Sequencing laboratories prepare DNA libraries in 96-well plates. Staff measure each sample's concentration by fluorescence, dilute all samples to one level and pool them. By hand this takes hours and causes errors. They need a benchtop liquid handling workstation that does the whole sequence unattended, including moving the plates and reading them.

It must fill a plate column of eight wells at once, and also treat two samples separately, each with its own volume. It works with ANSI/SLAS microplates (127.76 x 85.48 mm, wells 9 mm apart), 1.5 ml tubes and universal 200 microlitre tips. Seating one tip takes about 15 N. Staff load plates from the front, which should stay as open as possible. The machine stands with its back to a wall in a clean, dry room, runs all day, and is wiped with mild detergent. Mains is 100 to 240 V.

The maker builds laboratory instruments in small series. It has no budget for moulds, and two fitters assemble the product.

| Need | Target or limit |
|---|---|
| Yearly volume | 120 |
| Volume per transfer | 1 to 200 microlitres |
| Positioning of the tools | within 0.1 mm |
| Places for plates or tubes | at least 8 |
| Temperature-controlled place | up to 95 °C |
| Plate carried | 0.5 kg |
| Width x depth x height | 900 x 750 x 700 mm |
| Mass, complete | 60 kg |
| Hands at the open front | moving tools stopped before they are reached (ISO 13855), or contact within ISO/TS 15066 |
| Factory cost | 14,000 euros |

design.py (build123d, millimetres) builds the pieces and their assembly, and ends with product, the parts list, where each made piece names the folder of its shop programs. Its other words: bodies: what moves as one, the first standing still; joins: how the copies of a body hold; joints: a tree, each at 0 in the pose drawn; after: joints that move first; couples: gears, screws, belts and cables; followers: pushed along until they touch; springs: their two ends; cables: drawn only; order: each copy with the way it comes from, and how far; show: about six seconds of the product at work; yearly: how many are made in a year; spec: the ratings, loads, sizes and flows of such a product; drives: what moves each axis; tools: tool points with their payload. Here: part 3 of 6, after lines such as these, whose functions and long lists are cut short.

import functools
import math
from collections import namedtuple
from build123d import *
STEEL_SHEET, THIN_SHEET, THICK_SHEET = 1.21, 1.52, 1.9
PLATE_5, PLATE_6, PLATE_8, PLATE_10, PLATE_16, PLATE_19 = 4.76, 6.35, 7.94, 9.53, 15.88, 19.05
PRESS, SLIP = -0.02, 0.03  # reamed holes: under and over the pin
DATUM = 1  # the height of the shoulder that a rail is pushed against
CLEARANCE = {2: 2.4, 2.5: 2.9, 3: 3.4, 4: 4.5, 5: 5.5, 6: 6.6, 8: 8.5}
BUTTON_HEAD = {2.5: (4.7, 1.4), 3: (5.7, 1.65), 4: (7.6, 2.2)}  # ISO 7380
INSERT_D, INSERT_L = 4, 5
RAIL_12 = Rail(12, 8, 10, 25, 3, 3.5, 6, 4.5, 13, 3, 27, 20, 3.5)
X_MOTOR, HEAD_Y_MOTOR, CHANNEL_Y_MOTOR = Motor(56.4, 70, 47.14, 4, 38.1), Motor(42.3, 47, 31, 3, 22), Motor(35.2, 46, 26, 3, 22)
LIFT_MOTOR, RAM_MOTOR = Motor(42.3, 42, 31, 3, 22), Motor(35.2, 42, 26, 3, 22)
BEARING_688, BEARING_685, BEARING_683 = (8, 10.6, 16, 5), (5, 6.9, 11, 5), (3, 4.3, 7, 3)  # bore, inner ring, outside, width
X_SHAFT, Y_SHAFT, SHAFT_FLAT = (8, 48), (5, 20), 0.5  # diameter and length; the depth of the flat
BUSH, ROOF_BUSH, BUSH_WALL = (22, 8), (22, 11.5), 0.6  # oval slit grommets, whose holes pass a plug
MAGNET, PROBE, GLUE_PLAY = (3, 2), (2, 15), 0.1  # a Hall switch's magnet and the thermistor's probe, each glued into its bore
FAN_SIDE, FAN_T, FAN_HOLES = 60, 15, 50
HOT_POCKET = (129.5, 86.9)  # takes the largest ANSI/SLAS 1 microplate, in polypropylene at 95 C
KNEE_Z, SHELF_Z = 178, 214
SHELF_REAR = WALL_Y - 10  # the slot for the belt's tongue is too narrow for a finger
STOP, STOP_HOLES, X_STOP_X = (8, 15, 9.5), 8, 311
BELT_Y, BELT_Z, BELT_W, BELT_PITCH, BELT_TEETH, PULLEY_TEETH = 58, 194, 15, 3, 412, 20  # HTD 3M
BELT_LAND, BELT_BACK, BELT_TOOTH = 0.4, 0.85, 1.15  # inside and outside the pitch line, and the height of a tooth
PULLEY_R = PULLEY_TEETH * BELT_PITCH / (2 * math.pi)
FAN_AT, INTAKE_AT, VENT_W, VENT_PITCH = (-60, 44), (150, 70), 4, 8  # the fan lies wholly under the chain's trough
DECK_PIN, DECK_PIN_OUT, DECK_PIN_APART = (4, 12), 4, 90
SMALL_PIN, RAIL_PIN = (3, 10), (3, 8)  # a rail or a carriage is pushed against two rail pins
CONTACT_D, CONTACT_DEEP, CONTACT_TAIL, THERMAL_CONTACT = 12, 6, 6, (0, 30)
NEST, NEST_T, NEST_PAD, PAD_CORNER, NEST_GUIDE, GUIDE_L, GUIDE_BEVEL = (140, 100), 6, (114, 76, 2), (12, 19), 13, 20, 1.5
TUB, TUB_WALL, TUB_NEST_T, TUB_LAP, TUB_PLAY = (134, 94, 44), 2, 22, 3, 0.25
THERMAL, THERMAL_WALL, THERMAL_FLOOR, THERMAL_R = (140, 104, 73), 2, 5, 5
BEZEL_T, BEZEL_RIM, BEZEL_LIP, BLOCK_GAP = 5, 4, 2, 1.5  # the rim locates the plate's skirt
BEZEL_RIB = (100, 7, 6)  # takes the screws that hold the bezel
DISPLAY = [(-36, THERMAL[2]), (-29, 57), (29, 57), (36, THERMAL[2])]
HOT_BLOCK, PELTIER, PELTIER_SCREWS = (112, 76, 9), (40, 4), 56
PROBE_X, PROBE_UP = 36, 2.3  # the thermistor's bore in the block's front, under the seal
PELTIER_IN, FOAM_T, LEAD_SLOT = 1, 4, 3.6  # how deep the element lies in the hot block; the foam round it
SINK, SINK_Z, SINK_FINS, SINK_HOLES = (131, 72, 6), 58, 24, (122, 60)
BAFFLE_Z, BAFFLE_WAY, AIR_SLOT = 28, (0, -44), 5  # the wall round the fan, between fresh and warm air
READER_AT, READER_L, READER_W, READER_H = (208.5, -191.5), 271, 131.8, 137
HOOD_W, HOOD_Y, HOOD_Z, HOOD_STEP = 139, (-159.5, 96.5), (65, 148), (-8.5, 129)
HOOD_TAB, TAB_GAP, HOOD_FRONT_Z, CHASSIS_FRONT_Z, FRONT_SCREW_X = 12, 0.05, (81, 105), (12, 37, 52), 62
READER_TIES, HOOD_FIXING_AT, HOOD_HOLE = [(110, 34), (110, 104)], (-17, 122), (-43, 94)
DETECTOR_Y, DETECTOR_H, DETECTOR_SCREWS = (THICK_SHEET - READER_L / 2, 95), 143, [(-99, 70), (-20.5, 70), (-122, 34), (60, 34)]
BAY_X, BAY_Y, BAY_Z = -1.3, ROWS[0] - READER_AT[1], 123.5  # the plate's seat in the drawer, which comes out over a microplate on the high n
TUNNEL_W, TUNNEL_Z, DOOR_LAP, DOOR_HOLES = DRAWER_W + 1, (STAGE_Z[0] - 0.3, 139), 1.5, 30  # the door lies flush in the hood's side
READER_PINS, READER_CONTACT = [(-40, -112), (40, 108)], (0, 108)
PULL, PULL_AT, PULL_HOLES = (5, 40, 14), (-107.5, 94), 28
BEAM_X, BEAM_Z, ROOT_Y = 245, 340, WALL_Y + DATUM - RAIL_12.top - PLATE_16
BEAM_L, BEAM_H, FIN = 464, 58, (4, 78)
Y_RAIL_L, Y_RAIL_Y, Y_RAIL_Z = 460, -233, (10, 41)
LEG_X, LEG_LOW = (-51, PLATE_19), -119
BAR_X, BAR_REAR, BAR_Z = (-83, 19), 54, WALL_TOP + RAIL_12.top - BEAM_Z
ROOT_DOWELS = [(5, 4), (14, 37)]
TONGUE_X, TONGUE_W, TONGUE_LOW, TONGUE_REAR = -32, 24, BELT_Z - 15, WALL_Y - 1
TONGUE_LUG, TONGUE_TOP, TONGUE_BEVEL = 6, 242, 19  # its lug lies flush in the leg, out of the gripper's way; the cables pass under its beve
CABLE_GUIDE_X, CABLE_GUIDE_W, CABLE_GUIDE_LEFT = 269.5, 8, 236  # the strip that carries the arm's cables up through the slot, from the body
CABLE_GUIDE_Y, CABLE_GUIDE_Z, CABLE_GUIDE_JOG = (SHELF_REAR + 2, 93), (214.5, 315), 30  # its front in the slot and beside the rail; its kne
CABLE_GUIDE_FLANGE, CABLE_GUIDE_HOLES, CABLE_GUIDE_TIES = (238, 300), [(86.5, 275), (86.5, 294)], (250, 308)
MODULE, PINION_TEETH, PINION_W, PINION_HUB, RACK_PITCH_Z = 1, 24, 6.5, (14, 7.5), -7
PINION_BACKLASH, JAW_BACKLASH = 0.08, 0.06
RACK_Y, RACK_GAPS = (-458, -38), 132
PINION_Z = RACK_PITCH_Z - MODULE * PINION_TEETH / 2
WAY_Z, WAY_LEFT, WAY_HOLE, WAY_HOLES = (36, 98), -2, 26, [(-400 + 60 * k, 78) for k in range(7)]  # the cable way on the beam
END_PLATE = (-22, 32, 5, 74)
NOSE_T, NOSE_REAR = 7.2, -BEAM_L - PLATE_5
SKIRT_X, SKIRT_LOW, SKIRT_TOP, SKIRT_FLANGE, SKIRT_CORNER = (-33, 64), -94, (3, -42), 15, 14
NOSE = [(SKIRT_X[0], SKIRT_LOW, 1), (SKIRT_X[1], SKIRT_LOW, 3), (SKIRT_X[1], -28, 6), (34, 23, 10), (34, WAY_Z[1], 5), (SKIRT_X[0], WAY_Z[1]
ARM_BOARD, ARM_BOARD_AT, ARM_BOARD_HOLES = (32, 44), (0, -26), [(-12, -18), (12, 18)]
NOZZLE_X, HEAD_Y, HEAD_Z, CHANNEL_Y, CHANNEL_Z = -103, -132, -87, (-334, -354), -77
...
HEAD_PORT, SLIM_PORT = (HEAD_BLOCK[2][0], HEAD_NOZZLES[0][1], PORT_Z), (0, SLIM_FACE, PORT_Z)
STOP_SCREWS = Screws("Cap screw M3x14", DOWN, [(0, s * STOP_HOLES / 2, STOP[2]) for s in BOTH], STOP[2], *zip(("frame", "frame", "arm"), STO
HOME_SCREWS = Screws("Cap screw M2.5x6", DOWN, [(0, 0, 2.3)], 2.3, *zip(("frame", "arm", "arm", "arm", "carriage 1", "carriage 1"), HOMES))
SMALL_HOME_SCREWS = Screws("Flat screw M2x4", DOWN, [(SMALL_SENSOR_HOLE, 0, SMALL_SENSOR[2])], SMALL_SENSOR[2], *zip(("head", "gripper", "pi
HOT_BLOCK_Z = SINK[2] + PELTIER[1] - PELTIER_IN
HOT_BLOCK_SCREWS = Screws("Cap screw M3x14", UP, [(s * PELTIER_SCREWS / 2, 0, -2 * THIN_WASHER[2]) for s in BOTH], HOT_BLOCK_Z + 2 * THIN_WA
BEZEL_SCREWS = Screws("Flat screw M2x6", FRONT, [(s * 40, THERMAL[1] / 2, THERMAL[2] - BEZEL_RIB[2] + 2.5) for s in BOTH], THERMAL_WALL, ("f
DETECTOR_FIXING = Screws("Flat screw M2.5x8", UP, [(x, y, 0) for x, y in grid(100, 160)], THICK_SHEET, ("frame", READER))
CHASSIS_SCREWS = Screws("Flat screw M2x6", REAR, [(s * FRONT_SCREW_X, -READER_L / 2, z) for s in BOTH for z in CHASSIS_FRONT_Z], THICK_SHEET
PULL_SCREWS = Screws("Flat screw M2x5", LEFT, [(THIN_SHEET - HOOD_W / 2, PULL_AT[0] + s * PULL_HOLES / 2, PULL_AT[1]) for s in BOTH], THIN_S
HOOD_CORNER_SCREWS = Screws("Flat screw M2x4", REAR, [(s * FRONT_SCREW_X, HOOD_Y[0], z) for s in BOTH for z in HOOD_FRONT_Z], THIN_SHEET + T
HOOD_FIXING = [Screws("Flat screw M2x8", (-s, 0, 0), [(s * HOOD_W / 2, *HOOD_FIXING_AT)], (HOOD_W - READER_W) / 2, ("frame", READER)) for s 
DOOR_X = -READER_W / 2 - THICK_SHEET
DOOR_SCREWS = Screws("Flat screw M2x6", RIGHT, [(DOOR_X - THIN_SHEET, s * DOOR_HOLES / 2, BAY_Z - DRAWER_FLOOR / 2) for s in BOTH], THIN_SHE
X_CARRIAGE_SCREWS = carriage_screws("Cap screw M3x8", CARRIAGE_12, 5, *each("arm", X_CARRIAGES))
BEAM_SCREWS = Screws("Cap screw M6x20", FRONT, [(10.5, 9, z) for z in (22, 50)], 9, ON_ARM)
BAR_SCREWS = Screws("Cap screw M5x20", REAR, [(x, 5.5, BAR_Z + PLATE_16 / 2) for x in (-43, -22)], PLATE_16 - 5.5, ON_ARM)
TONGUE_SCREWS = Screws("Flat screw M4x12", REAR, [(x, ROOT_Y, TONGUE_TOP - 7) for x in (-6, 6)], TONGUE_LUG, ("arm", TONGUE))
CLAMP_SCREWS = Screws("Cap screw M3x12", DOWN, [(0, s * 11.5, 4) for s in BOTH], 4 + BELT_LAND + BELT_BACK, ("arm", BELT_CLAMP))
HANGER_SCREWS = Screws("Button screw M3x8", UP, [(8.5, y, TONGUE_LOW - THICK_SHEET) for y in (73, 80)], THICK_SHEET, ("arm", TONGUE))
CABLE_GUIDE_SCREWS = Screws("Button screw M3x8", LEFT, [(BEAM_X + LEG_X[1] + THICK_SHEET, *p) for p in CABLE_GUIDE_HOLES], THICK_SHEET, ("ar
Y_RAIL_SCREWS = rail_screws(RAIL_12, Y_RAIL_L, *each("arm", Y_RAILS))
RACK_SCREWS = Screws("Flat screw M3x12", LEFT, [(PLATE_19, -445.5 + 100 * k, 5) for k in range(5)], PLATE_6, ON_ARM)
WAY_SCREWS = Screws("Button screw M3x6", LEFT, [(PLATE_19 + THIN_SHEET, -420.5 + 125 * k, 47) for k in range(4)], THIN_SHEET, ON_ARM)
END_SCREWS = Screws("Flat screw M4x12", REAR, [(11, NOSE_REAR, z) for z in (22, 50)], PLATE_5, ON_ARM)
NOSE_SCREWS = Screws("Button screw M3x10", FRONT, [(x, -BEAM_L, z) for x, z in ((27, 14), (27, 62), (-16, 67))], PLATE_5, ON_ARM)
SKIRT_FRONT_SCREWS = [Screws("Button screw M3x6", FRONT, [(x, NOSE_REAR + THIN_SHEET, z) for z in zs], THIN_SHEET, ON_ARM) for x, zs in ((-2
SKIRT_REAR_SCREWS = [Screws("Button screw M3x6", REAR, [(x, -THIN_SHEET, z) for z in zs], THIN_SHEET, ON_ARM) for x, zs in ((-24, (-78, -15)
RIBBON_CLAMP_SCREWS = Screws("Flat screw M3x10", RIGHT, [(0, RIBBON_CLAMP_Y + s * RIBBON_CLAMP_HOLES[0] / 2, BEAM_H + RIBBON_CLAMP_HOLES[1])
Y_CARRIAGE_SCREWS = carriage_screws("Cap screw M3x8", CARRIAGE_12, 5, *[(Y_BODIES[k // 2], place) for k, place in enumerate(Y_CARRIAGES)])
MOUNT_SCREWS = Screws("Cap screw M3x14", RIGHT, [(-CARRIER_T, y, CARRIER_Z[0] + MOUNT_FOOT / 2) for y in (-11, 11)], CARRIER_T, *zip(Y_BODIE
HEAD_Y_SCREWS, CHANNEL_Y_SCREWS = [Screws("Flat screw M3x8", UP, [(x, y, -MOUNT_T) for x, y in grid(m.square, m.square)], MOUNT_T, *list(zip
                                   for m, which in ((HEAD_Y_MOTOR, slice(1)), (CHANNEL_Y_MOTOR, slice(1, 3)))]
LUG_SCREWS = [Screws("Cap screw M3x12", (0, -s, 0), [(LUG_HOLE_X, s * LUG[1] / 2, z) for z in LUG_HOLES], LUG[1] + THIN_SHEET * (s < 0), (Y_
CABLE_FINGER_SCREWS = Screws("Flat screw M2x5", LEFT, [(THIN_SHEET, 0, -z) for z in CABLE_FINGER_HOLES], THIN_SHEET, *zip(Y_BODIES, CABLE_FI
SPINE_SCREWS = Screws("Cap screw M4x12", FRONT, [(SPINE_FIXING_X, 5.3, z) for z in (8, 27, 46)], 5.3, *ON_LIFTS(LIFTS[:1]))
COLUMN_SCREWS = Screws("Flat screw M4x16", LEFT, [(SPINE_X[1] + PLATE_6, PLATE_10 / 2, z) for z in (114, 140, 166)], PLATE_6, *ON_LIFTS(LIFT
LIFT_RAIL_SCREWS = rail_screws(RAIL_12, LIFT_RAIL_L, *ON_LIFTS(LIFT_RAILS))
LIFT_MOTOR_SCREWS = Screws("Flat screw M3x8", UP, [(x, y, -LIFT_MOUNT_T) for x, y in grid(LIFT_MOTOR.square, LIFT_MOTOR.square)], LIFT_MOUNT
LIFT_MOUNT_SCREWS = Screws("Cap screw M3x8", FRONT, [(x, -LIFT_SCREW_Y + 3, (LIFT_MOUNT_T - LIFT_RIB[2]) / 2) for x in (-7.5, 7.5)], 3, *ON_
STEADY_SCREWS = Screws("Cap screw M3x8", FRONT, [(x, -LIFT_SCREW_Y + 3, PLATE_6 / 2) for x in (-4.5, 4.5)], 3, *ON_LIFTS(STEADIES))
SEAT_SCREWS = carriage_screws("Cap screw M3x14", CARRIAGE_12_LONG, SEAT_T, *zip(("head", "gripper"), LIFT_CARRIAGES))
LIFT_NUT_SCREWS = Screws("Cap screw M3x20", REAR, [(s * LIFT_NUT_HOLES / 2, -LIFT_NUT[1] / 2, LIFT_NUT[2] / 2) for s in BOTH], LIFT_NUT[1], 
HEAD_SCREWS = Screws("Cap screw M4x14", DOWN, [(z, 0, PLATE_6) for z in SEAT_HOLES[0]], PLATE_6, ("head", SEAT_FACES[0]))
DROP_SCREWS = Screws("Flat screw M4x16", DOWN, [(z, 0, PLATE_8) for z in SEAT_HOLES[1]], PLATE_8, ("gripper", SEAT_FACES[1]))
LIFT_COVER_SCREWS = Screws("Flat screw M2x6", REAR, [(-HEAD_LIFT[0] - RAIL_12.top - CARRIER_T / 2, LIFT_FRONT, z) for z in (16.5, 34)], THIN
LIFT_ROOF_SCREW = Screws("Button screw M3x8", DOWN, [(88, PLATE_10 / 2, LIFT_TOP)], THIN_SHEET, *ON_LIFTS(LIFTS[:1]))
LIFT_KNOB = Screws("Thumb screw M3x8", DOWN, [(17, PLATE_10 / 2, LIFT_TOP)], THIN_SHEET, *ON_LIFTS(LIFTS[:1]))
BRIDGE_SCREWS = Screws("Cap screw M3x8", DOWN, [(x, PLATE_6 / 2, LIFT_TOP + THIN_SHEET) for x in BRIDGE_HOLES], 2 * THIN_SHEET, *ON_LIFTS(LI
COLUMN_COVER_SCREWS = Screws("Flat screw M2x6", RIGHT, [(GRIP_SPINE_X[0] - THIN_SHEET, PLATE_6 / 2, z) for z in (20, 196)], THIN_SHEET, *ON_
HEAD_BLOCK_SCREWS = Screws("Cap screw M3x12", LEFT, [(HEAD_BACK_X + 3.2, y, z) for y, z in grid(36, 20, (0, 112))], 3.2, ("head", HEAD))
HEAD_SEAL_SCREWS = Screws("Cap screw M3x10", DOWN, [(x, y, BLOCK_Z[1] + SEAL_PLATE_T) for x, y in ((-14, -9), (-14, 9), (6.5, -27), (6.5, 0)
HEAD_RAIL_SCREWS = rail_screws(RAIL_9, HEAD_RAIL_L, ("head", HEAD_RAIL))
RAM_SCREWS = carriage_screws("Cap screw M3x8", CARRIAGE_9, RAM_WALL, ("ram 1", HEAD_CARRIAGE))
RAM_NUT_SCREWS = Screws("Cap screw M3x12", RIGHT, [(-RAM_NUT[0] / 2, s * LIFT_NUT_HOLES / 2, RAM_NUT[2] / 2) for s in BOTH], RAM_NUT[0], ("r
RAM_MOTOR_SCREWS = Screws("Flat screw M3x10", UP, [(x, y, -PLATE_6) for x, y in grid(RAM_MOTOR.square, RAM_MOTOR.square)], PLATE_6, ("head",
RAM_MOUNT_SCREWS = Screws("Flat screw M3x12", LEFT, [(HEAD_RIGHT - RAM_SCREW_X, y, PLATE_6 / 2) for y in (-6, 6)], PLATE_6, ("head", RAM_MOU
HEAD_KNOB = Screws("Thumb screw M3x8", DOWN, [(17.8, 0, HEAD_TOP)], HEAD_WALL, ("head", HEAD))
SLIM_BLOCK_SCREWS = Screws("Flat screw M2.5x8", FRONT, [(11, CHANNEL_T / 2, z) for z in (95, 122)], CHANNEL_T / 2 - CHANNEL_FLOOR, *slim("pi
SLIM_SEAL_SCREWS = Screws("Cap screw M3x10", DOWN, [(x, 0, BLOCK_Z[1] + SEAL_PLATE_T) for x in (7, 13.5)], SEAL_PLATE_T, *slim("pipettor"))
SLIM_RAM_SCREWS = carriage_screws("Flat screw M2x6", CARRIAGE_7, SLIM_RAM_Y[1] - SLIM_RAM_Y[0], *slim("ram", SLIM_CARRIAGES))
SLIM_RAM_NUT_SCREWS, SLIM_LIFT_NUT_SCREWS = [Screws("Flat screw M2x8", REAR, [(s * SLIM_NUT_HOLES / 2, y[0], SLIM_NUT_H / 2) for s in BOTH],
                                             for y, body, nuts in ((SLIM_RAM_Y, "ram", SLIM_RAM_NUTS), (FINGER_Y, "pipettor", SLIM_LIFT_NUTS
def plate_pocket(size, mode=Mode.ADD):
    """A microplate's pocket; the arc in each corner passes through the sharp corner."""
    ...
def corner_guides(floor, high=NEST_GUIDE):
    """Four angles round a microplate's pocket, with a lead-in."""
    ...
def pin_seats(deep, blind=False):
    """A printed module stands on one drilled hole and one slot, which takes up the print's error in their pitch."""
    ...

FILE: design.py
def make_tub_nest():
    guides = corner_guides(TUB_NEST_T)
    with BuildPart() as nest:
        with BuildSketch():
            RectangleRounded(*NEST, 2)
        extrude(amount=TUB_NEST_T)
        add(guides)
        with BuildSketch():  # laps over the tub's rim
            RectangleRounded(TUB[0] + TUB_PLAY, TUB[1] + TUB_PLAY, 7)
        extrude(amount=TUB_LAP, mode=CUT)
        with BuildSketch():
            RectangleRounded(TUB[0] - 8, TUB[1] - 8, 7)
        extrude(amount=TUB_NEST_T - 4, mode=CUT)
    return nest.part


def make_thermal_shell():
    wide, deep, high = THERMAL
    with BuildPart() as shell:
        with BuildSketch():
            RectangleRounded(wide, deep, THERMAL_R)
        extrude(amount=high)
        with BuildSketch(level(THERMAL_WALL)):
            RectangleRounded(wide - 2 * THERMAL_WALL, deep - 2 * THERMAL_WALL, THERMAL_R - THERMAL_WALL)
        extrude(amount=high, mode=CUT)
        with BuildSketch(), Locations(*SLOT_PINS, THERMAL_CONTACT):  # bosses for the deck's pins and the contact
            Circle(CONTACT_D / 2 + THERMAL_WALL)
        extrude(amount=THERMAL_FLOOR)
        with BuildSketch(level(SINK_Z)), Locations(*grid(SINK_HOLES[0] + 4, SINK_HOLES[1])):  # ledges under the heat sink
            RectangleRounded(13, 9, 2)
        extrude(amount=-12)
        drill([(*p, SINK_Z) for p in grid(*SINK_HOLES)], DOWN, INSERT_D, INSERT_L + 1.5)
        with BuildSketch(front(THERMAL_WALL - deep / 2)):
            outline(DISPLAY)
        extrude(amount=THERMAL_WALL, mode=CUT)
        with BuildSketch(level(BAFFLE_Z)):
            RectangleRounded(wide, deep, THERMAL_R)
            RectangleRounded(FAN_SIDE + 0.8, FAN_SIDE + 0.8, 4, mode=CUT)
            with Locations(BAFFLE_WAY):
                Circle(2.5, mode=CUT)
        extrude(amount=THERMAL_WALL)
        with BuildSketch(side(wide / 2)), Locations((0, BAFFLE_Z / 2 + 1)), GridLocations(VENT_PITCH, 0, 11, 1):  # air comes in at the right, under the baffle
            SlotOverall(BAFFLE_Z - 4, AIR_SLOT, rotation=90)
        extrude(amount=-THERMAL_WALL, mode=CUT)
        with BuildSketch(front(deep / 2)), Locations((0, BAFFLE_Z + 18)), GridLocations(VENT_PITCH, 0, 16, 1):  # and leaves at the rear, above it
            SlotOverall(30, AIR_SLOT, rotation=90)
        extrude(amount=THERMAL_WALL, mode=CUT)
        pin_seats(THERMAL_FLOOR)
        drill([(*THERMAL_CONTACT, 0)], UP, CONTACT_D + 0.2, THERMAL_FLOOR)
        BEZEL_SCREWS.clear()
    return shell.part


def make_thermal_bezel():
    wide, deep, high = THERMAL
    with BuildPart() as bezel:
        with BuildSketch(level(high)):
            RectangleRounded(wide, deep, THERMAL_R)
        extrude(amount=BEZEL_T)
        with BuildSketch(level(high + BEZEL_T)):
            plate_pocket(HOT_POCKET)
        extrude(amount=-BEZEL_RIM, mode=CUT)
        chamfer(bezel.faces().sort_by(Axis.Z)[-1].inner_wires()[0].edges(), GUIDE_BEVEL)
        with BuildSketch(level(high)):  # a lip locates it in the shell
            RectangleRounded(wide - 2 * THERMAL_WALL - 0.4, deep - 2 * THERMAL_WALL - 0.4, THERMAL_R - THERMAL_WALL)
        extrude(amount=-BEZEL_LIP)
        with BuildSketch(level(high - BEZEL_LIP)):
            RectangleRounded(HOT_BLOCK[0] + 2 * BLOCK_GAP, HOT_BLOCK[1] + 2 * BLOCK_GAP, 3 + BLOCK_GAP)
        extrude(amount=BEZEL_T + BEZEL_LIP, mode=CUT)
        with BuildSketch(level(high)), Locations((0, (deep - BEZEL_RIB[1]) / 2 - THERMAL_WALL)):
            Rectangle(*BEZEL_RIB[:2])
        extrude(amount=-BEZEL_RIB[2])
        BEZEL_SCREWS.tap(through=BEZEL_RIB[1])
    return bezel.part


PROBE_AT = (PROBE_X, -HOT_BLOCK[1] / 2, HOT_BLOCK_Z + PROBE_UP)


def make_hot_block():
    with BuildPart() as block:
        with BuildSketch(level(HOT_BLOCK_Z)):
            RectangleRounded(*HOT_BLOCK[:2], 3)
        extrude(amount=HOT_BLOCK[2])
        with BuildSketch(level(HOT_BLOCK_Z)):  # locates the Peltier element
            Rectangle(PELTIER[0] + 0.3, PELTIER[0] + 0.3)
            with Locations(*grid(PELTIER[0] - 3.4, PELTIER[0] - 3.4)):
                Circle(3)
        extrude(amount=PELTIER_IN, mode=CUT)
        HOT_BLOCK_SCREWS.tap()
        drill([PROBE_AT], REAR, PROBE[0] + GLUE_PLAY, PROBE[1], blind=True)
    return block.part


def make_foam_pad():
    with BuildPart() as pad:  # pressed by a quarter between block and sink, it keeps damp air off the Peltier element
        with BuildSketch(level(SINK[2])):
            RectangleRounded(HOT_BLOCK[0], SINK[1], 3)
            Rectangle(PELTIER[0] + 0.6, PELTIER[0] + 0.6, mode=CUT)
            span(-LEAD_SLOT / 2, LEAD_SLOT / 2, -SINK[1] / 2, 0, mode=CUT)
            with Locations(*[(p.X, p.Y) for p in HOT_BLOCK_SCREWS.points]):
                Circle(2.25, mode=CUT)
        extrude(amount=FOAM_T)
    return pad.part


def make_reader_chassis():
    end = READER_L / 2
    with BuildPart() as chassis:
        with BuildSketch(side(0)):
            folded([(-end, READER_H), (-end, 0), (end, 0), (end, READER_H), (HOOD_Y[1] + 0.5, READER_H)], THICK_SHEET)
        extrude(amount=READER_W / 2, both=True)
        DETECTOR_FIXING.clear()
        CHASSIS_SCREWS.clear()
        drill([(*p, 0) for p in READER_PINS], UP, DECK_PIN[0] + 0.2, THICK_SHEET)
        drill([(*READER_CONTACT, 0)], UP, CONTACT_D + 0.2, THICK_SHEET)
    return chassis.part


def drawer_window(lap, middle=0, mode=Mode.ADD):
    span(middle - TUNNEL_W / 2 - lap, middle + TUNNEL_W / 2 + lap, TUNNEL_Z[0] - lap, TUNNEL_Z[1] + lap, 0.5 + lap, mode)


def make_reader_side():
    end, top = READER_L / 2, HOOD_Z[1] - 2 * THIN_SHEET - 0.5
    with BuildPart() as wall:
        with BuildSketch(side(0)):
            outline([(-end, 0, 2), (end, 0, 2), (end, READER_H, 3), (HOOD_Y[1] - 4, READER_H, 1), (HOOD_Y[1] - 4, top, 1), (-end, top, 2)])
            with Locations(*READER_TIES, *DETECTOR_SCREWS):
                Circle(CLEARANCE[3] / 2, mode=CUT)
            with Locations(HOOD_FIXING_AT):
                Circle(CLEARANCE[2] / 2, mode=CUT)
            drawer_window(0, BAY_Y, CUT)
        extrude(amount=THICK_SHEET / 2, both=True)
    return wall.part


def make_reader_hood():
    (near, far), (low, top), bend, half = HOOD_Y, HOOD_Z, 2 * THIN_SHEET, HOOD_W / 2
    tab = near + THIN_SHEET + TAB_GAP
    with BuildPart() as hood:
        with BuildSketch(front(far - bend)):
            folded([(half, low), (half, top), (-half, top), (-half, low)], THIN_SHEET)
        extrude(amount=far - tab - 2 * bend)
        with BuildSketch(level(low)):  # each side turns in behind the front
            for s in BOTH:
                folded([(s * (half - HOOD_TAB), tab), (s * half, tab), (s * half, tab + 2 * bend)][::s], THIN_SHEET)
        extrude(amount=top - low - 2 * bend)
        with BuildSketch(side(0)):
            outline([(HOOD_STEP[0], low), (far, low), (far, HOOD_STEP[1]), (*HOOD_STEP, 1)])
            with Locations(*[(y, z - 4) for y, z in DETECTOR_SCREWS[:2]]):  # four screw heads locate it
                SlotOverall(8 + BUTTON_HEAD[3][0], BUTTON_HEAD[3][0] + 0.1, rotation=90)
        extrude(amount=HOOD_W, both=True, mode=CUT)
        with BuildSketch(side(-half)):
            drawer_window(DOOR_LAP + 0.3, BAY_Y)
        extrude(amount=THIN_SHEET, mode=CUT)
        with BuildSketch(side(0)):
            folded([(far, READER_H + 0.5), (far, top), (near, top), (near, low)], THIN_SHEET)
        extrude(amount=half - bend, both=True)
        drill([(HOOD_HOLE[0], near, HOOD_HOLE[1])], REAR, SMALL_HOLE, THIN_SHEET)
        for screws in (PULL_SCREWS, HOOD_CORNER_SCREWS, *HOOD_FIXING):
            screws.clear()
        HOOD_CORNER_SCREWS.tap(through=THIN_SHEET)
    return hood.part


def make_reader_door():
    with BuildPart() as door:  # laps over the side's window and keeps the light out
        with BuildSketch(side(DOOR_X)):
            drawer_window(DOOR_LAP)
        extrude(amount=-THIN_SHEET)
        DOOR_SCREWS.clear()
    return door.part


def make_hood_pull():
    with BuildPart() as pull:
        with BuildSketch(side(-HOOD_W / 2)), Locations(PULL_AT):
            RectangleRounded(*PULL[1:], 1.5)
        extrude(amount=-PULL[0])
        with BuildSketch(side(-HOOD_W / 2 - PULL[0])), Locations(PULL_AT):  # finger recess
            SlotOverall(18, 8)
        extrude(amount=2, mode=CUT)
        PULL_SCREWS.tap(through=PULL[0])
    return pull.part


# ================================================================ arm


def make_root_leg():
    with BuildPart() as leg:
        with BuildSketch(front(PLATE_16)):
            span(*LEG_X, LEG_LOW, BEAM_H, 2)
        extrude(amount=PLATE_16)
        with BuildSketch(front(TONGUE_LUG)):  # the rebate for the tongue's lug
            span(*LEG_X, LEG_LOW, TONGUE_TOP + 0.5 - BEAM_Z)
        extrude(amount=TONGUE_LUG, mode=CUT)
        X_CARRIAGE_SCREWS.clear(ARM, PLATE_16 - X_CARRIAGE_SCREWS.grip, (2, 3))
        for screws in (BEAM_SCREWS, BAR_SCREWS):
            screws.clear(sink=PLATE_16 - screws.grip)
        ream([(x, 0, z) for x, z in ROOT_DOWELS], REAR, DECK_PIN[0] + SLIP, DECK_PIN_OUT + 1, blind=True)
        TONGUE_SCREWS.tap(ARM, PLATE_16 - TONGUE_LUG)
        for screws in (CABLE_GUIDE_SCREWS, *SKIRT_REAR_SCREWS):
            screws.tap(ARM)
        tap([(ARM_BOARD_AT[0] + x, 0, ARM_BOARD_AT[1] + z) for x, z in ARM_BOARD_HOLES], REAR, 2.5, 7, blind=True)
    return leg.part


def make_root_bar():
    with BuildPart() as bar:
        with BuildSketch(level(BAR_Z)):
            span(*BAR_X, PLATE_16, BAR_REAR, 2)
        extrude(amount=PLATE_16)
        X_CARRIAGE_SCREWS.clear(ARM, PLATE_16 - X_CARRIAGE_SCREWS.grip, (0, 1))
        BAR_SCREWS.tap()
    return bar.part


def make_tongue():
    face, seat, under = BELT_Y + PULLEY_R + BELT_BACK, ROOT_Y + TONGUE_LUG, BEAM_Z + LEG_LOW - 0.3
    web, rear, low, slot = SHELF_REAR + 2, TONGUE_REAR, TONGUE_LOW, (BELT_Z + 15, SHELF_Z + 2)
    with BuildPart() as tongue:  # reaches round the shelf's edge to the belt
        with BuildSketch(side(0)):
            outline([(ROOT_Y, TONGUE_TOP), (seat, TONGUE_TOP), (seat, under), (rear, under, 2), (rear, low + TONGUE_BEVEL, 3), (rear - TONGUE_BEVEL, low, 3), (face, low),
                     (face, slot[0]), (web, slot[0], 3.3), (web, slot[1], 3.3), (ROOT_Y, slot[1], 2)])
        extrude(amount=TONGUE_W / 2, both=True)
        TONGUE_SCREWS.clear()
        CLAMP_SCREWS.tap(TONGUE)
        HANGER_SCREWS.tap()
    return tongue.part


def make_cable_guide():
    left, right = [CABLE_GUIDE_X + s * CABLE_GUIDE_W / 2 for s in BOTH]
    low, high = [CABLE_GUIDE_FOOT + s * CABLE_GUIDE_W / 2 for s in BOTH]
    leg, rear, (flange_low, flange_top) = BEAM_X + LEG_X[1], CABLE_GUIDE_Y[1] + THICK_SHEET, CABLE_GUIDE_FLANGE
    with BuildPart() as guide:  # the arm's cables are tied to its back, and it stands between them and the shelf's edge
        with BuildSketch(side(left)):
            folded(CABLE_GUIDE_LINE, THICK_SHEET)
        extrude(amount=CABLE_GUIDE_W)
        with BuildSketch(front(CABLE_GUIDE_Y[0])):  # its foot takes them over from the hanger
            outline([(CABLE_GUIDE_LEFT, low, 2), (right, low, 3), (right, high + 12), (left, high + 12), (left, high, 10), (CABLE_GUIDE_LEFT, high, 2)])
        extrude(amount=-THICK_SHEET)
        with BuildSketch(front(rear)):  # room and relief for the flange
            span(leg, leg + 2 * THICK_SHEET, flange_low - 2, flange_top + 2)
        extrude(amount=THICK_SHEET, mode=CUT)
        with BuildSketch(level(flange_low)):
            folded([(right, rear), (leg, rear), (leg, ROOT_Y + 0.5)], THICK_SHEET)
        extrude(amount=flange_top - flange_low)
        CABLE_GUIDE_SCREWS.clear()
    return guide.part

def make_beam():
    step, rack_top = PLATE_19 - PLATE_6, RACK_PITCH_Z - MODULE + PLATE_19
    with BuildPart() as beam:
        with BuildSketch(front(0)):
            outline([(0, 0), (step, 0), (step, rack_top), (PLATE_19, rack_top), (PLATE_19, BEAM_H), (FIN[0], BEAM_H), FIN, (0, FIN[1])])
            span(-DATUM, 0, Y_RAIL_Z[0] + RAIL_12.wide / 2, Y_RAIL_Z[1] - RAIL_12.wide / 2)  # both rails are pushed against this land
        extrude(amount=BEAM_L)
        with BuildSketch(side(0)):  # the stop and its buffer lie in a gap of the land, which takes their blow
            span(Y_STOP_Y - STOP_BACK - 1, Y_STOP_Y + STOP[0] / 2, 0, BEAM_H)
        extrude(amount=-DATUM, mode=CUT)
        RIBBON_CLAMP_SCREWS.clear()
        Y_RAIL_SCREWS.tap(ARM, uses=(0, 1))
        STOP_SCREWS.tap(ARM, uses=(2,))
        HOME_SCREWS.tap(ARM, FIN[0], (1, 2, 3))
        for screws in (RACK_SCREWS, WAY_SCREWS, BEAM_SCREWS, END_SCREWS):
            screws.tap()
        ream([(x, 0, z) for x, z in ROOT_DOWELS], FRONT, DECK_PIN[0] + PRESS, DECK_PIN[1] - DECK_PIN_OUT, blind=True)
    return beam.part


def make_rack():
    end = (RACK_Y[1] - RACK_Y[0]) / 2
    with BuildPart() as rack:
        with BuildSketch(side(0)):
            outline([(-end, -MODULE), *rack_gaps(MODULE, RACK_GAPS, 0), (end, -MODULE), (end, PLATE_19 - MODULE), (-end, PLATE_19 - MODULE)])
        extrude(amount=PLATE_6)
        RACK_SCREWS.clear(RACK)
    return rack.part


def make_pinion():
    with BuildPart() as pinion:
        with BuildSketch():
            involute(MODULE, PINION_TEETH, PINION_BACKLASH)
        extrude(amount=PINION_W)
        with BuildSketch():
            Circle(PINION_HUB[0] / 2)
        extrude(amount=-PINION_HUB[1])
        ream([(0, 0, -PINION_HUB[1])], UP, Y_SHAFT[0] + SLIP, PINION_W + PINION_HUB[1])
        tap([(PINION_HUB[0] / 2, 0, -PINION_HUB[1] / 2)], LEFT, 3, PINION_HUB[0] / 2)
    return pinion.part


def make_cable_way():
    outer = PLATE_19 + THIN_SHEET
    with BuildPart() as way:
        with BuildSketch(front(-4)):
            folded([(outer, WAY_Z[0]), (outer, WAY_Z[1]), (WAY_LEFT, WAY_Z[1])], THIN_SHEET)
        extrude(amount=BEAM_L - 5)
        drill([(outer, y, z) for y, z in WAY_HOLES], LEFT, WAY_HOLE, THIN_SHEET)
        WAY_SCREWS.clear()
    return way.part


def make_end_plate():
    with BuildPart() as plate:  # carries the nose, and stops the front carrier
        with BuildSketch(front(-BEAM_L)):
            span(*END_PLATE, 3)
        extrude(amount=PLATE_5)
        END_SCREWS.clear()
        NOSE_SCREWS.clear()
    return plate.part


NOSE_INSERTS = [(p.X, NOSE_REAR, p.Z) for screws in (NOSE_SCREWS, *SKIRT_FRONT_SCREWS) for p in screws.points]


def make_nose():
    with BuildPart() as nose:
        with BuildSketch(front(NOSE_REAR)):
            outline(NOSE)
        extrude(amount=NOSE_T)
        fillet(nose.faces().sort_by(Axis.Y)[0].edges(), 0.8)
        with BuildSketch(front(NOSE_REAR)):  # hollow between the bearing faces
            outline([(-15, SKIRT_LOW + 5, 3), (46, SKIRT_LOW + 5, 3), (46, -20, 3), (34, 0, 3), (-15, 0, 3)])
            span(SKIRT_X[0] + 4, 30, END_PLATE[3] + 2, WAY_Z[1] - 4, 3)
        extrude(amount=NOSE_T - 3, mode=CUT)
        drill(NOSE_INSERTS, FRONT, INSERT_D, INSERT_L + 0.8)
    return nose.part


def skirt(k):
    x, inward = SKIRT_X[k], -BOTH[k]
    rear_end = SKIRT_REAR_SCREWS[k].points[0].X + inward * 6
    line = [(rear_end, 0), (x, 0), (x, NOSE_REAR), (x + inward * SKIRT_FLANGE, NOSE_REAR)]
    with BuildPart() as sheet:
        with BuildSketch(level(SKIRT_LOW)):
            folded(line[::inward], THIN_SHEET)
        extrude(amount=SKIRT_TOP[k] - SKIRT_LOW)
        if k:  # the rear corner passes over the right upright
            with BuildSketch(side(x)):
                outline([(-2 * THIN_SHEET - 1 - SKIRT_CORNER, SKIRT_LOW), (0, SKIRT_LOW), (0, SKIRT_LOW + SKIRT_CORNER), (-2 * THIN_SHEET - 1, SKIRT_LOW + SKIRT_CORNER)])
            extrude(amount=-x, mode=CUT)
        SKIRT_FRONT_SCREWS[k].clear()
        SKIRT_REAR_SCREWS[k].clear()
    return sheet.part


def make_left_skirt():
    return skirt(0)


def make_right_skirt():
    return skirt(1)


def make_head_carrier():
    near, rear = HEAD_LIFT[1] + LIFT_FRONT + THIN_SHEET - HEAD_CARRIER_Y, HEAD_LIFT[1] - HEAD_CARRIER_Y
    with BuildPart() as carrier:
        with BuildSketch(side(-CARRIER_T)):
            outline([(HEAD_CARRIER_FRONT, CARRIER_Z[0], 2), (rear, CARRIER_Z[0], 2), (rear, CARRIER_Z[1]), (near, CARRIER_Z[1]), (near, HEAD_CARRIER_STEP, 5), (HEAD_CARRIER_FRONT, HEAD_CARRIER_STEP - 5, 2)])
        extrude(amount=CARRIER_T)
        Y_CARRIAGE_SCREWS.clear(CARRIERS[0], CARRIER_T - Y_CARRIAGE_SCREWS.grip, (0, 1))
        MOUNT_SCREWS.clear()
        SPINE_SCREWS.tap(CARRIERS[0])
        ream([(SPINE_FIXING_X + HEAD_LIFT[0] + RAIL_12.top, rear, HEAD_LIFT[2] + z) for z in SPINE_DOWELS], FRONT, SMALL_PIN[0] + PRESS, SMALL_PIN[1] - DECK_PIN_OUT, blind=True)
        LIFT_COVER_SCREWS.tap(CARRIERS[0])
    return carrier.part


def make_channel_carrier():
    with BuildPart() as carrier:  # one channel is screwed in front of its lug, the other behind
        with BuildSketch(side(-CARRIER_T)):
            span(-CARRIER_W / 2, CARRIER_W / 2, *CARRIER_Z, 2)
        extrude(amount=CARRIER_T)
        with BuildSketch(side(-CARRIER_T)):
            span(-LUG[1] / 2, LUG[1] / 2, *LUG_Z)
        extrude(amount=-LUG[0])
        Y_CARRIAGE_SCREWS.clear(CARRIERS[1], CARRIER_T - Y_CARRIAGE_SCREWS.grip, (2, 3))
        MOUNT_SCREWS.clear()
        LUG_SCREWS[0].clear()
        ream([(LUG_HOLE_X, LUG[1] / 2, z) for z in LUG_DOWELS], FRONT, SMALL_PIN[0] + PRESS, LUG[1], lead=0.2)
    return carrier.part


def y_bracket(motor, screws, carrier):
    low, wide = CARRIER_Z[0], motor.side / 2 + 0.4
    with BuildPart() as bracket:  # passes under the pinion to the motor's flange
        with BuildSketch(side(MOUNT_X)):
            outline([(-wide, low), (wide, low), (wide, PINION_Z + wide, 3), (-wide, PINION_Z + wide, 3)])
            with Locations((0, PINION_Z)):
                Circle(motor.pilot / 2 + 0.05, mode=CUT)
        extrude(amount=MOUNT_T)
        with BuildSketch(level(low)):
            span(0, MOUNT_X, -wide, wide)
        extrude(amount=MOUNT_FOOT)
        screws.clear(carrier)
        MOUNT_SCREWS.tap()
    return bracket.part


def make_head_motor_bracket():
    return y_bracket(HEAD_Y_MOTOR, HEAD_Y_SCREWS, CARRIERS[0])


def make_channel_motor_bracket():
    return y_bracket(CHANNEL_Y_MOTOR, CHANNEL_Y_SCREWS, CARRIERS[1])


def make_cable_finger():
    long, wide, leg = CABLE_FINGER
    with BuildPart() as finger:  # reaches into the cable way; the flat cable is tied to its waist
        with BuildSketch(front(wide / 2)):
            folded([(long, 0), (0, 0), (0, -leg)], THIN_SHEET)
        extrude(amount=wide)
        with BuildSketch(), Locations(*[(long / 2 - 2, s * wide / 2) for s in BOTH]):
            Rectangle(3, 3)
        extrude(amount=-THIN_SHEET, mode=CUT)
        CABLE_FINGER_SCREWS.clear()
    return finger.part


# ================================================================ lifts of the head and the gripper


def lift_holes(k, thick):
    LIFT_RAIL_SCREWS.tap(LIFTS[k], thick, (k,))
    HOME_SCREWS.tap(LIFTS[k], thick, (4 + k,))
    ream([(x, 0, z) for x, z in LIFT_PINS], REAR, RAIL_PIN[0] + PRESS, thick)
    for screws in (LIFT_MOUNT_SCREWS, STEADY_SCREWS):
        screws.clear(LIFTS[k], thick - screws.grip, (k,))


def make_head_spine():
    (leg, knee), (step, under) = SPINE_STEPS
    with BuildPart() as spine:  # reaches over the beam to the gripper's column
        with BuildSketch(front(PLATE_10)):
            outline([(SPINE_X[0], 0, 2), (leg + 0.3, 0, 2), (leg + 0.3, knee - 2, 5), (step, knee + 4, 2), (step, under, 5), (SPINE_X[1], under), (SPINE_X[1], SPINE_TOP), (SPINE_X[0], SPINE_TOP, 2)])
        extrude(amount=PLATE_10)
        lift_holes(0, PLATE_10)
        SPINE_SCREWS.clear(sink=PLATE_10 - SPINE_SCREWS.grip)
        ream([(SPINE_FIXING_X, 0, z) for z in SPINE_DOWELS], REAR, SMALL_PIN[0] + SLIP, PLATE_10)
        tap([(x, 0, z) for x, z in grid(*AXIS_HOLES, STACK_AT)], REAR, 2.5, PLATE_10)
        for screws in (COLUMN_SCREWS, LIFT_ROOF_SCREW, LIFT_KNOB):
            screws.tap()
        CABLE_FINGER_SCREWS.tap(LIFTS[0])
    return spine.part


COLUMN_WAYS = [at((0, 0, 208.5), FRONT), at((-21, 0, 100), FRONT, UP)]  # cable holes in the gripper's spine


def make_gripper_spine():
    with BuildPart() as spine:
        with BuildSketch(front(PLATE_6)):
            span(*GRIP_SPINE_X, 0, SPINE_TOP, 2)
        extrude(amount=PLATE_6)
        lift_holes(1, PLATE_6)
        COLUMN_SCREWS.clear(LIFTS[1])
        with BuildSketch(*[Plane(way) for way in COLUMN_WAYS]):
            SlotOverall(*BUSH)
        extrude(amount=-PLATE_6, mode=CUT)
        with BuildSketch(front(PLATE_6)):  # two slots behind the motor
            for middle, long, wide in GRIP_SPINE_SLOTS:
                with Locations(middle):
                    SlotOverall(long, wide, rotation=90)
        extrude(amount=PLATE_6, mode=CUT)
        drill([(GRIP_SPINE_HOLE[0], PLATE_6, GRIP_SPINE_HOLE[1])], FRONT, SMALL_HOLE, PLATE_6)
        BRIDGE_SCREWS.tap()
        COLUMN_COVER_SCREWS.tap()
    return spine.part


def make_lift_mount():
    with BuildPart() as mount:
        with BuildSketch():
            outline([(-LIFT_MOUNT_W / 2, -LIFT_SCREW_Y), (-LIFT_MOUNT_W / 2, LIFT_SCREW_Y, 3), (LIFT_MOUNT_W / 2, LIFT_SCREW_Y, 3), (LIFT_MOUNT_W / 2, -LIFT_SCREW_Y)])
            Circle(LIFT_MOTOR.pilot / 2 + 0.05, mode=CUT)
        extrude(amount=LIFT_MOUNT_T)
        with BuildSketch():
            span(-LIFT_RIB[0] / 2, LIFT_RIB[0] / 2, -LIFT_SCREW_Y - LIFT_RIB[1], -LIFT_SCREW_Y)
        extrude(amount=-LIFT_RIB[2])
        LIFT_MOTOR_SCREWS.clear(LIFT_MOUNTS[0])
        LIFT_MOUNT_SCREWS.tap()
    return mount.part


def make_steady_block():
    wide, deep = STEADY
    with BuildPart() as block:
        with BuildSketch():
            outline([(-wide / 2, -LIFT_SCREW_Y), (-wide / 2, -LIFT_SCREW_Y - deep, 5), (wide / 2, -LIFT_SCREW_Y - deep, 5), (wide / 2, -LIFT_SCREW_Y)])
        extrude(amount=PLATE_6)
        ream([(0, 0, 0)], UP, BEARING_685[2] + PRESS / 2, BEARING_685[3])
        drill([(0, 0, 0)], UP, 9.5, PLATE_6)
        STEADY_SCREWS.tap()
    return block.part


def tool_seat(k):
    hand, top, edge = HANDS[k], SEAT_TOPS[k], RAIL_12.carriage / 2
    nut_side, nut_rear, wing_top = LIFT_SCREW_X - LIFT_NUT[0] / 2, LIFT_SCREW_Y + LIFT_NUT[1] / 2, SEAT_Z + SEAT_WING[1]
    with BuildPart() as seat:  # joins carriage, nut and tool
        with BuildSketch(front(-RAIL_12.top)):
            outline([(hand * x, *rest) for x, *rest in [(-SEAT_END, SEAT_Z), (nut_side - 0.5, SEAT_Z), (nut_side - 0.5, wing_top - 2), (edge - 0.5, wing_top - 2, 3), (edge - 0.5, top, 1.5), (-SEAT_END, top)]])
        extrude(amount=SEAT_T)
        with BuildSketch(front(-SEAT_WING[0])):
            outline([(hand * x, *rest) for x, *rest in [(edge + 3, SEAT_Z), (nut_side + LIFT_NUT[0], SEAT_Z), (nut_side + LIFT_NUT[0], wing_top), (nut_side, wing_top), (nut_side - 3.5, wing_top - 2), (edge + 3, wing_top - 2)]])
        extrude(amount=-nut_rear - SEAT_WING[0])
        SEAT_SCREWS.clear(SEATS[k], uses=(k,))
        LIFT_NUT_SCREWS.tap(SEATS[k], -nut_rear - SEAT_WING[0], (k,))
        (HEAD_SCREWS, DROP_SCREWS)[k].tap(SEATS[k])
        ream([(-hand * SEAT_END, SEAT_HOLE_Y, SEAT_DOWEL)], (hand, 0, 0), DECK_PIN[0] + PRESS, DECK_PIN[1] - DECK_PIN_OUT, blind=True)
    return seat.part


def make_head_seat():
    return tool_seat(0)


def make_gripper_seat():
    return tool_seat(1)


ROOF_WAY = (STACK_AT[0] + 4, -31, LIFT_TOP)  # the cables to the column leave under the bridge


def make_lift_cover():
    (left, right), under = LIFT_COVER_LEG, SPINE_STEPS[1][1]
    with BuildPart() as cover:
        with BuildSketch(side(SPINE_X[0])):
            folded([(PLATE_10, LIFT_TOP), (LIFT_FRONT, LIFT_TOP), (LIFT_FRONT, LIFT_COVER_LOW)], THIN_SHEET)
        extrude(amount=SPINE_X[1] - SPINE_X[0] - 0.4)
        with BuildSketch(front(LIFT_FRONT + THIN_SHEET)):
            outline([(SPINE_X[0], 0), (left, 0), (left, LIFT_COVER_WINDOW, 1), (SPINE_X[0], LIFT_COVER_WINDOW)])
            outline([(right, 0), (SPINE_X[1], 0), (SPINE_X[1], under), (right, under, 2)])
            with Locations(*LIFT_COVER_HOLES):
                Circle(SMALL_HOLE / 2)
        extrude(amount=THIN_SHEET, mode=CUT)
        with BuildSketch(front(LIFT_FRONT)):  # a notch in the bend
            span(-LIFT_COVER_NOTCH / 2, LIFT_COVER_NOTCH / 2, LIFT_TOP - 2 * THIN_SHEET, LIFT_TOP)
        extrude(amount=-2 * THIN_SHEET, mode=CUT)
        with BuildSketch(level(LIFT_TOP)), Locations(ROOF_WAY[:2]):
            SlotOverall(*ROOF_BUSH)
        extrude(amount=-THIN_SHEET, mode=CUT)
        for screws in (LIFT_COVER_SCREWS, LIFT_ROOF_SCREW, LIFT_KNOB):
            screws.clear()
    return cover.part


def make_column_cover():
    (left, right), bend = [x + s * THIN_SHEET for x, s in zip(GRIP_SPINE_X, BOTH)], 2 * THIN_SHEET
    with BuildPart() as cover:
        with BuildSketch():
            folded([(left, PLATE_6), (left, LIFT_FRONT), (right, LIFT_FRONT), (right, PLATE_6)], THIN_SHEET)
        extrude(amount=LIFT_TOP - bend)
        with BuildSketch(side(left + bend)):
            folded([(PLATE_6, LIFT_TOP), (LIFT_FRONT, LIFT_TOP), (LIFT_FRONT, LIFT_TOP - 2 * bend)], THIN_SHEET)
        extrude(amount=right - left - 2 * bend)
        drill([(x, PLATE_6 / 2, LIFT_TOP) for x, *_ in BRIDGE_SCREWS.points], DOWN, CLEARANCE[3], THIN_SHEET)
        COLUMN_COVER_SCREWS.clear()
    return cover.part


def make_cable_bridge():
    (left, right), (near, far), top = BRIDGE_X, BRIDGE_Y, LIFT_TOP + THIN_SHEET
    with BuildPart() as bridge:
        with BuildSketch(side(left)):
            folded([(far, top - BRIDGE_DROP), (far, top), (near, top)], THIN_SHEET)
        extrude(amount=BRIDGE_W)
        with BuildSketch(level(LIFT_TOP)):
            span(left, right, PLATE_6 / 2 - BRIDGE_W / 2, PLATE_6 / 2 + BRIDGE_W / 2)
            span(left, right - 6, near, near + 17)
        extrude(amount=THIN_SHEET)
        drill([(*BRIDGE_TIE, top)], DOWN, SMALL_HOLE, THIN_SHEET)
        BRIDGE_SCREWS.clear()
    return bridge.part


# ================================================================ pipettors


def cylinders(nozzles, rods):
    """Bores with their seal glands and nozzle seats, and the guides of the ejector."""
    low, top = BLOCK_Z
    seat, d = NOZZLE_L - low, NOZZLE_THREAD[0]  # the nozzle's shoulder is screwed home against the seat
    start, end = [z - low for z in NOZZLE_TAPPED]
    sink_holes([(*p, low) for p in nozzles], UP, [(NOZZLE_SEAT, 0), (NOZZLE_SEAT, seat), (GLAND[0], seat), (GLAND[0], start), (d, start), (d, end), (CYLINDER_D, end),
                                                      (CYLINDER_D, top - low - GLAND[1]), (GLAND[0], top - low - GLAND[1]), (GLAND[0], top - low)])
    sink_holes([(*p, top) for p in rods], DOWN, [(SPRING_POCKET[0], 0), SPRING_POCKET, (ROD_D + 0.2, SPRING_POCKET[1]), (ROD_D + 0.2, top - low)])


def pressure_port(point, way, wall):
    """Takes the sensor's barbed spigot, and opens into the cylinder."""
    ream([point], way, PORT[0] + PRESS, wall, lead=0.2)


def seal_plate(corners, nozzles, rods, screws):
    with BuildPart() as plate:  # holds the piston seals in
        with BuildSketch(level(BLOCK_Z[1])):
            outline(corners)
            with Locations(*nozzles):
                Circle(PISTON_D / 2 + 0.25, mode=CUT)
            with Locations(*rods):
                Circle(SPRING_D / 2 + 0.3, mode=CUT)
        extrude(amount=SEAL_PLATE_T)
        screws.clear()
    return plate.part


def yoke(corners, boss, nozzles, rods):
    with BuildPart() as plate:
        with BuildSketch(level(YOKE_Z[0])):
            outline(corners)
        extrude(amount=YOKE_Z[1] - YOKE_Z[0])
        with BuildSketch(level(YOKE_Z[1])):  # stops against the cylinder block
            span(*boss, 3)
        extrude(amount=BLOCK_Z[0] - YOKE_Z[1])
        ream([(*p, YOKE_Z[0]) for p in nozzles], UP, SLEEVE_SPIGOT + 2 * PRESS, YOKE_Z[1] - YOKE_Z[0], lead=0.2)
        tap([(*p, BLOCK_Z[0]) for p in rods], DOWN, ROD_THREAD[0], ROD_THREAD[1] + 1.2, blind=True)
    return plate.part


def piston_seats(nozzles):
    ream([(*p, RAM_Z) for p in nozzles], UP, PISTON_D + 1.5 * PRESS, PISTON_IN + 0.3, blind=True)


def make_nozzle():
    (end, root, cone), (d, long), (neck, groove), (key, socket, pilot) = TIP_CONE, NOZZLE_THREAD, NOZZLE_NECK, NOZZLE_KEY
    with BuildPart() as nozzle:  # a hexagon key takes it out from below, through its sleeve
        with BuildSketch(Plane.XZ):
            outline([(NOZZLE_BORE / 2, 0), (end / 2 - TIP_BEVEL, 0), (end / 2, TIP_BEVEL), (root / 2, cone), (NOZZLE_D / 2, SLEEVE_Z), (NOZZLE_D / 2, NOZZLE_L), (neck / 2, NOZZLE_L),
                     (neck / 2, NOZZLE_L + groove), (d / 2, NOZZLE_L + groove), (d / 2, NOZZLE_L + long - NOZZLE_BEVEL), (d / 2 - NOZZLE_BEVEL, NOZZLE_L + long), (NOZZLE_BORE / 2, NOZZLE_L + long)])
        revolve(axis=Axis.Z)
        drill([(0, 0, 0)], UP, key, pilot, blind=True)
        with BuildSketch():
            RegularPolygon(key / 2 + SLIP, 6, major_radius=False)
        extrude(amount=socket, mode=CUT)
    return nozzle.part


def make_sleeve():
    with BuildPart() as sleeve:  # strips the tip off its nozzle
        with BuildSketch(Plane.XZ):
            outline([(SLEEVE_BORE / 2, SLEEVE_Z), (SLEEVE_D / 2 - SLEEVE_BEVEL, SLEEVE_Z), (SLEEVE_D / 2, SLEEVE_Z + SLEEVE_BEVEL), (SLEEVE_D / 2, YOKE_Z[0]), (SLEEVE_SPIGOT / 2, YOKE_Z[0]),
                     (SLEEVE_SPIGOT / 2, YOKE_Z[1] - SLEEVE_LEAD), (SLEEVE_SPIGOT / 2 - SLEEVE_BEVEL, YOKE_Z[1]), (SLEEVE_BORE / 2, YOKE_Z[1])])
        revolve(axis=Axis.Z)
    return sleeve.part


def make_piston():
    with BuildPart() as piston:
        Cylinder(PISTON_D / 2, PISTON_L, align=ON_FLOOR)
        chamfer(piston.edges().filter_by(GeomType.CIRCLE), PISTON_BEVEL)
    return piston.part


def make_ejector_spring():
    with BuildPart() as spring:
        Cylinder(SPRING_D / 2, SPRING_L, align=ON_FLOOR)
        Cylinder(SPRING_D / 2 - SPRING_WIRE, SPRING_L, align=ON_FLOOR, mode=CUT)
    return spring.part


def head_plan(by, radius):
    """The eight-sided plan of the head, set in from the cover's outside."""
    half = inset([(HEAD_PLAN[0][0], 0), *HEAD_PLAN], -by)[1:]
    (x0, y0), (x1, y1) = half[-2:]
    return mirrored([*[(*p, radius) for p in half[:-1]], (HEAD_RIGHT, y0 + (y1 - y0) * (HEAD_RIGHT - x0) / (x1 - x0))])

def make_head_block():
    with BuildPart() as block:
        with BuildSketch(level(BLOCK_Z[0])):
            outline(head_plan(0.5, HEAD_R))
        extrude(amount=FLOOR_TOP - BLOCK_Z[0])
        with BuildSketch(level(FLOOR_TOP)):
            outline(mirrored(HEAD_BLOCK))
        extrude(amount=BLOCK_Z[1] - FLOOR_TOP)
        cylinders(HEAD_NOZZLES, HEAD_RODS)
        pressure_port(HEAD_PORT, RIGHT, -HEAD_PORT[0])
        HEAD_BLOCK_SCREWS.tap()
        ream([(HEAD_BACK_X, 0, z) for z in BLOCK_DOWELS], LEFT, SMALL_PIN[0] + SLIP, SMALL_PIN[1] - PLATE_6 + 0.6, blind=True)
        HEAD_SEAL_SCREWS.tap()
    return block.part


def make_head_seal_plate():
    return seal_plate(mirrored([*HEAD_BLOCK[:-2], (10, HEAD_BLOCK[3][1] - 1.5, 2), (HEAD_BACK_X - 1, 28, 2)]), HEAD_NOZZLES, HEAD_RODS, HEAD_SEAL_SCREWS)


def make_head_yoke():
    x, y = HEAD_RODS[1]
    return yoke(mirrored(HEAD_YOKE), (x - 5.5, x + 5.5, -y - 5.5, y + 5.5), HEAD_NOZZLES, HEAD_RODS)


HEAD_WAY = (-20.5, 258)  # where the cable enters the head


def make_head_back():
    with BuildPart() as back:
        with BuildSketch(side(HEAD_BACK_X)):
            span(-HEAD_BACK_W / 2, HEAD_BACK_W / 2, FLOOR_TOP, HEAD_TOP - HEAD_WALL, 3)
        extrude(amount=PLATE_6)
        HEAD_RAIL_SCREWS.tap(HEAD, PLATE_6)
        SMALL_HOME_SCREWS.tap(HEAD, PLATE_6)
        for screws in (RAM_MOUNT_SCREWS, HEAD_SCREWS):
            screws.clear(HEAD)
        HEAD_BLOCK_SCREWS.clear(sink=PLATE_6)
        ream([(HEAD_RIGHT, 0, HEAD_LIFT[2] + SEAT_DOWEL - HEAD_DOWN - HEAD_Z)], LEFT, DECK_PIN[0] + SLIP, PLATE_6)
        ream([(HEAD_BACK_X, *p) for p in HEAD_PINS + [(0, z) for z in BLOCK_DOWELS]], RIGHT, SMALL_PIN[0] + PRESS, PLATE_6)
        with BuildSketch(side(HEAD_BACK_X)), Locations(HEAD_WAY):
            SlotOverall(*BUSH, rotation=90)
        extrude(amount=PLATE_6, mode=CUT)
        HEAD_KNOB.tap()
    return back.part


def make_head_ram():
    face, nut_face, half = RAM_FACE, RAM_SCREW_X + RAM_NUT[0] / 2, RAM_WALL_W / 2
    with BuildPart() as ram:
        with BuildSketch(level(RAM_Z)):
            outline(mirrored([(-33, 19, 4), (-6, 19, 7), (-6, 36, 2), (face, 36, 2)]))
        extrude(amount=RAM_FOOT)
        with BuildSketch(level(RAM_Z + RAM_FOOT)):
            span(face - RAM_WALL, face, -half, half)
        extrude(amount=RAM_NUT_Z + RAM_NUT[2] - 1 - RAM_Z - RAM_FOOT)
        with BuildSketch(level(RAM_NUT_Z)):  # the nut's seat
            span(face - RAM_WALL, nut_face, -half, half)
        extrude(amount=RAM_NUT[2], mode=CUT)
        piston_seats(HEAD_NOZZLES)
        drill([(RAM_SCREW_X, 0, RAM_Z)], UP, RAM_SCREW_D + 1.2, RAM_FOOT)
        RAM_SCREWS.clear(HEAD)
        ream([(face, *p) for p in RAM_PINS], LEFT, RAIL_PIN[0] + PRESS, RAM_WALL)
        RAM_NUT_SCREWS.tap(HEAD, face - nut_face)
    return ram.part


def make_ram_mount():
    half, back = RAM_MOUNT_W / 2 + 1, HEAD_BACK_X - RAM_SCREW_X
    with BuildPart() as mount:
        with BuildSketch():
            outline([(back, -half), (back, half), (-half, half, 3), (-half, -half, 3)])
            Circle(RAM_MOTOR.pilot / 2 + 0.05, mode=CUT)
        extrude(amount=PLATE_6)
        RAM_MOTOR_SCREWS.clear(RAM_MOUNT)
        RAM_MOUNT_SCREWS.tap()
    return mount.part


def head_body(by, radius):
    """The head's cover, solid, set in from its outside."""
    line = inset([(HEAD_PROFILE[0][0] - 10, HEAD_PROFILE[0][1] - 10), *HEAD_PROFILE[1:], (HEAD_RIGHT, HEAD_TOP)], -by)
    with BuildPart() as body:
        with BuildSketch(level(FLOOR_TOP)):
            outline(head_plan(by, radius))
        extrude(amount=HEAD_TOP - FLOOR_TOP)
        with BuildSketch(front(0)):
            outline([(line[0][0], FLOOR_TOP), line[0], (*line[1], 12 + by), *[(*p, 2 * HEAD_R - by) for p in line[2:-1]], line[-1], (HEAD_RIGHT, FLOOR_TOP)])
        extrude(amount=HEAD_PLAN[1][1], both=True, mode=Mode.INTERSECT)
    return body.part


def capsule(radius):
    with BuildPart() as body:
        with BuildSketch(Plane.XZ):
            with Locations((0, sum(SCOOP_Z) / 2)):
                SlotCenterToCenter(SCOOP_Z[1] - SCOOP_Z[0], 2 * radius, rotation=90)
            split(bisect_by=Plane.YZ)
        revolve(axis=Axis.Z)
    return body.part.rotate(Axis.Z, 180)


def make_head_cover():
    outside, room = head_body(0, HEAD_R), head_body(HEAD_WALL, HEAD_R - HEAD_WALL)
    slant = Vector(*HEAD_PLAN[1]) - Vector(*HEAD_PLAN[0])
    scoop = Vector(*HEAD_PLAN[0]) + slant * SCOOP_ALONG + Vector(-slant.Y, slant.X).normalized() * (SCOOP_R - SCOOP_DEEP)
    scoops, backings = [[Pos(scoop.X, s * scoop.Y) * capsule(SCOOP_R + wall) for s in BOTH] for wall in (0, HEAD_WALL)]
    with BuildPart() as cover:
        add(outside)
        add(scoops, mode=CUT)  # a finger scoop on each slanted side
        add(room - backings, mode=CUT)
        with BuildSketch(side(HEAD_BACK_X - 0.3)):  # open round the back plate
            span(-HEAD_BACK_W / 2 - 0.3, HEAD_BACK_W / 2 + 0.3, FLOOR_TOP, HEAD_TOP - HEAD_WALL)
        extrude(amount=PLATE_6 + 1, mode=CUT)
        HEAD_KNOB.clear()
    return cover.part


def make_slim_block():
    with BuildPart() as block:
        with BuildSketch(level(BLOCK_Z[0])):
            span(PIPETTOR_WALL + 0.2, SLIM_BLOCK_RIGHT, -CHANNEL_FLOOR, CHANNEL_FLOOR)
        extrude(amount=BLOCK_Z[1] - BLOCK_Z[0])
        with BuildSketch(front(SLIM_FACE)):  # room for the pressure sensor and its lead
            outline([(PIPETTOR_WALL, PORT_Z - 5), (3.6, PORT_Z - 5, 2.5), (3.6, BLOCK_Z[1]), (PIPETTOR_WALL, BLOCK_Z[1])])
        extrude(amount=CHANNEL_FLOOR, mode=CUT)
        cylinders([(0, 0)], [(SLIM_ROD_X, 0)])
        pressure_port(SLIM_PORT, REAR, -SLIM_FACE)
        SLIM_BLOCK_SCREWS.tap()
        SLIM_SEAL_SCREWS.tap()
    return block.part


def make_slim_seal_plate():
    half = CHANNEL_FLOOR - 0.2
    return seal_plate([(-5.5, -3.8, 1), (-2, -3.8, 1), (1, -half, 1), (SLIM_BLOCK_RIGHT - 2, -half, 2), (SLIM_BLOCK_RIGHT - 2, half, 2), (-5.5, half, 2)], [(0, 0)], [(SLIM_ROD_X, 0)], SLIM_SEAL_SCREWS)


def make_slim_yoke():
    half = 5.5
    return yoke([(-half, -half, 5), (SLIM_ROD_X + half, -half, 3), (SLIM_ROD_X + half, half, 3), (-half, half, 5)], (SLIM_ROD_X - 4, SLIM_ROD_X + 4, -4, 4), [(0, 0)], [(SLIM_ROD_X, 0)])


def make_slim_ram():
    top, foot = SLIM_NUT_Z + SLIM_NUT_H - 0.5, RAM_Z + RAM_FOOT
    with BuildPart() as ram:
        with BuildSketch(front(SLIM_RAM_Y[1])):
            outline([(-3.4, RAM_Z), (38.5, RAM_Z, 2), (38.5, top + 2.5, 1), (20, top + 2.5, 1), (17.5, top, 3), (2, top, 1), (2, foot + 3), (-3.4, foot)])
        extrude(amount=SLIM_RAM_Y[1] - SLIM_RAM_Y[0])
        with BuildSketch(front(SLIM_RAM_REAR)):
            span(-3.4, SLIM_ROD_X + 2, RAM_Z, foot)
        extrude(amount=SLIM_RAM_REAR - SLIM_RAM_Y[1])
        with BuildSketch(front(SLIM_RAM_REAR)):  # the lead screw passes here
            span(SLIM_SCREW_X - 2.5, SLIM_SCREW_X + 2.5, RAM_Z, foot)
        extrude(amount=SLIM_RAM_REAR - SLIM_RAM_Y[1], mode=CUT)
        piston_seats([(0, 0)])
        drill([RAM_MAGNET], FRONT, MAGNET[0] + GLUE_PLAY, MAGNET[1])
        SLIM_RAM_SCREWS.clear(CHANNELS[0])
        SLIM_RAM_NUT_SCREWS.clear(CHANNELS[0])
    return ram.part
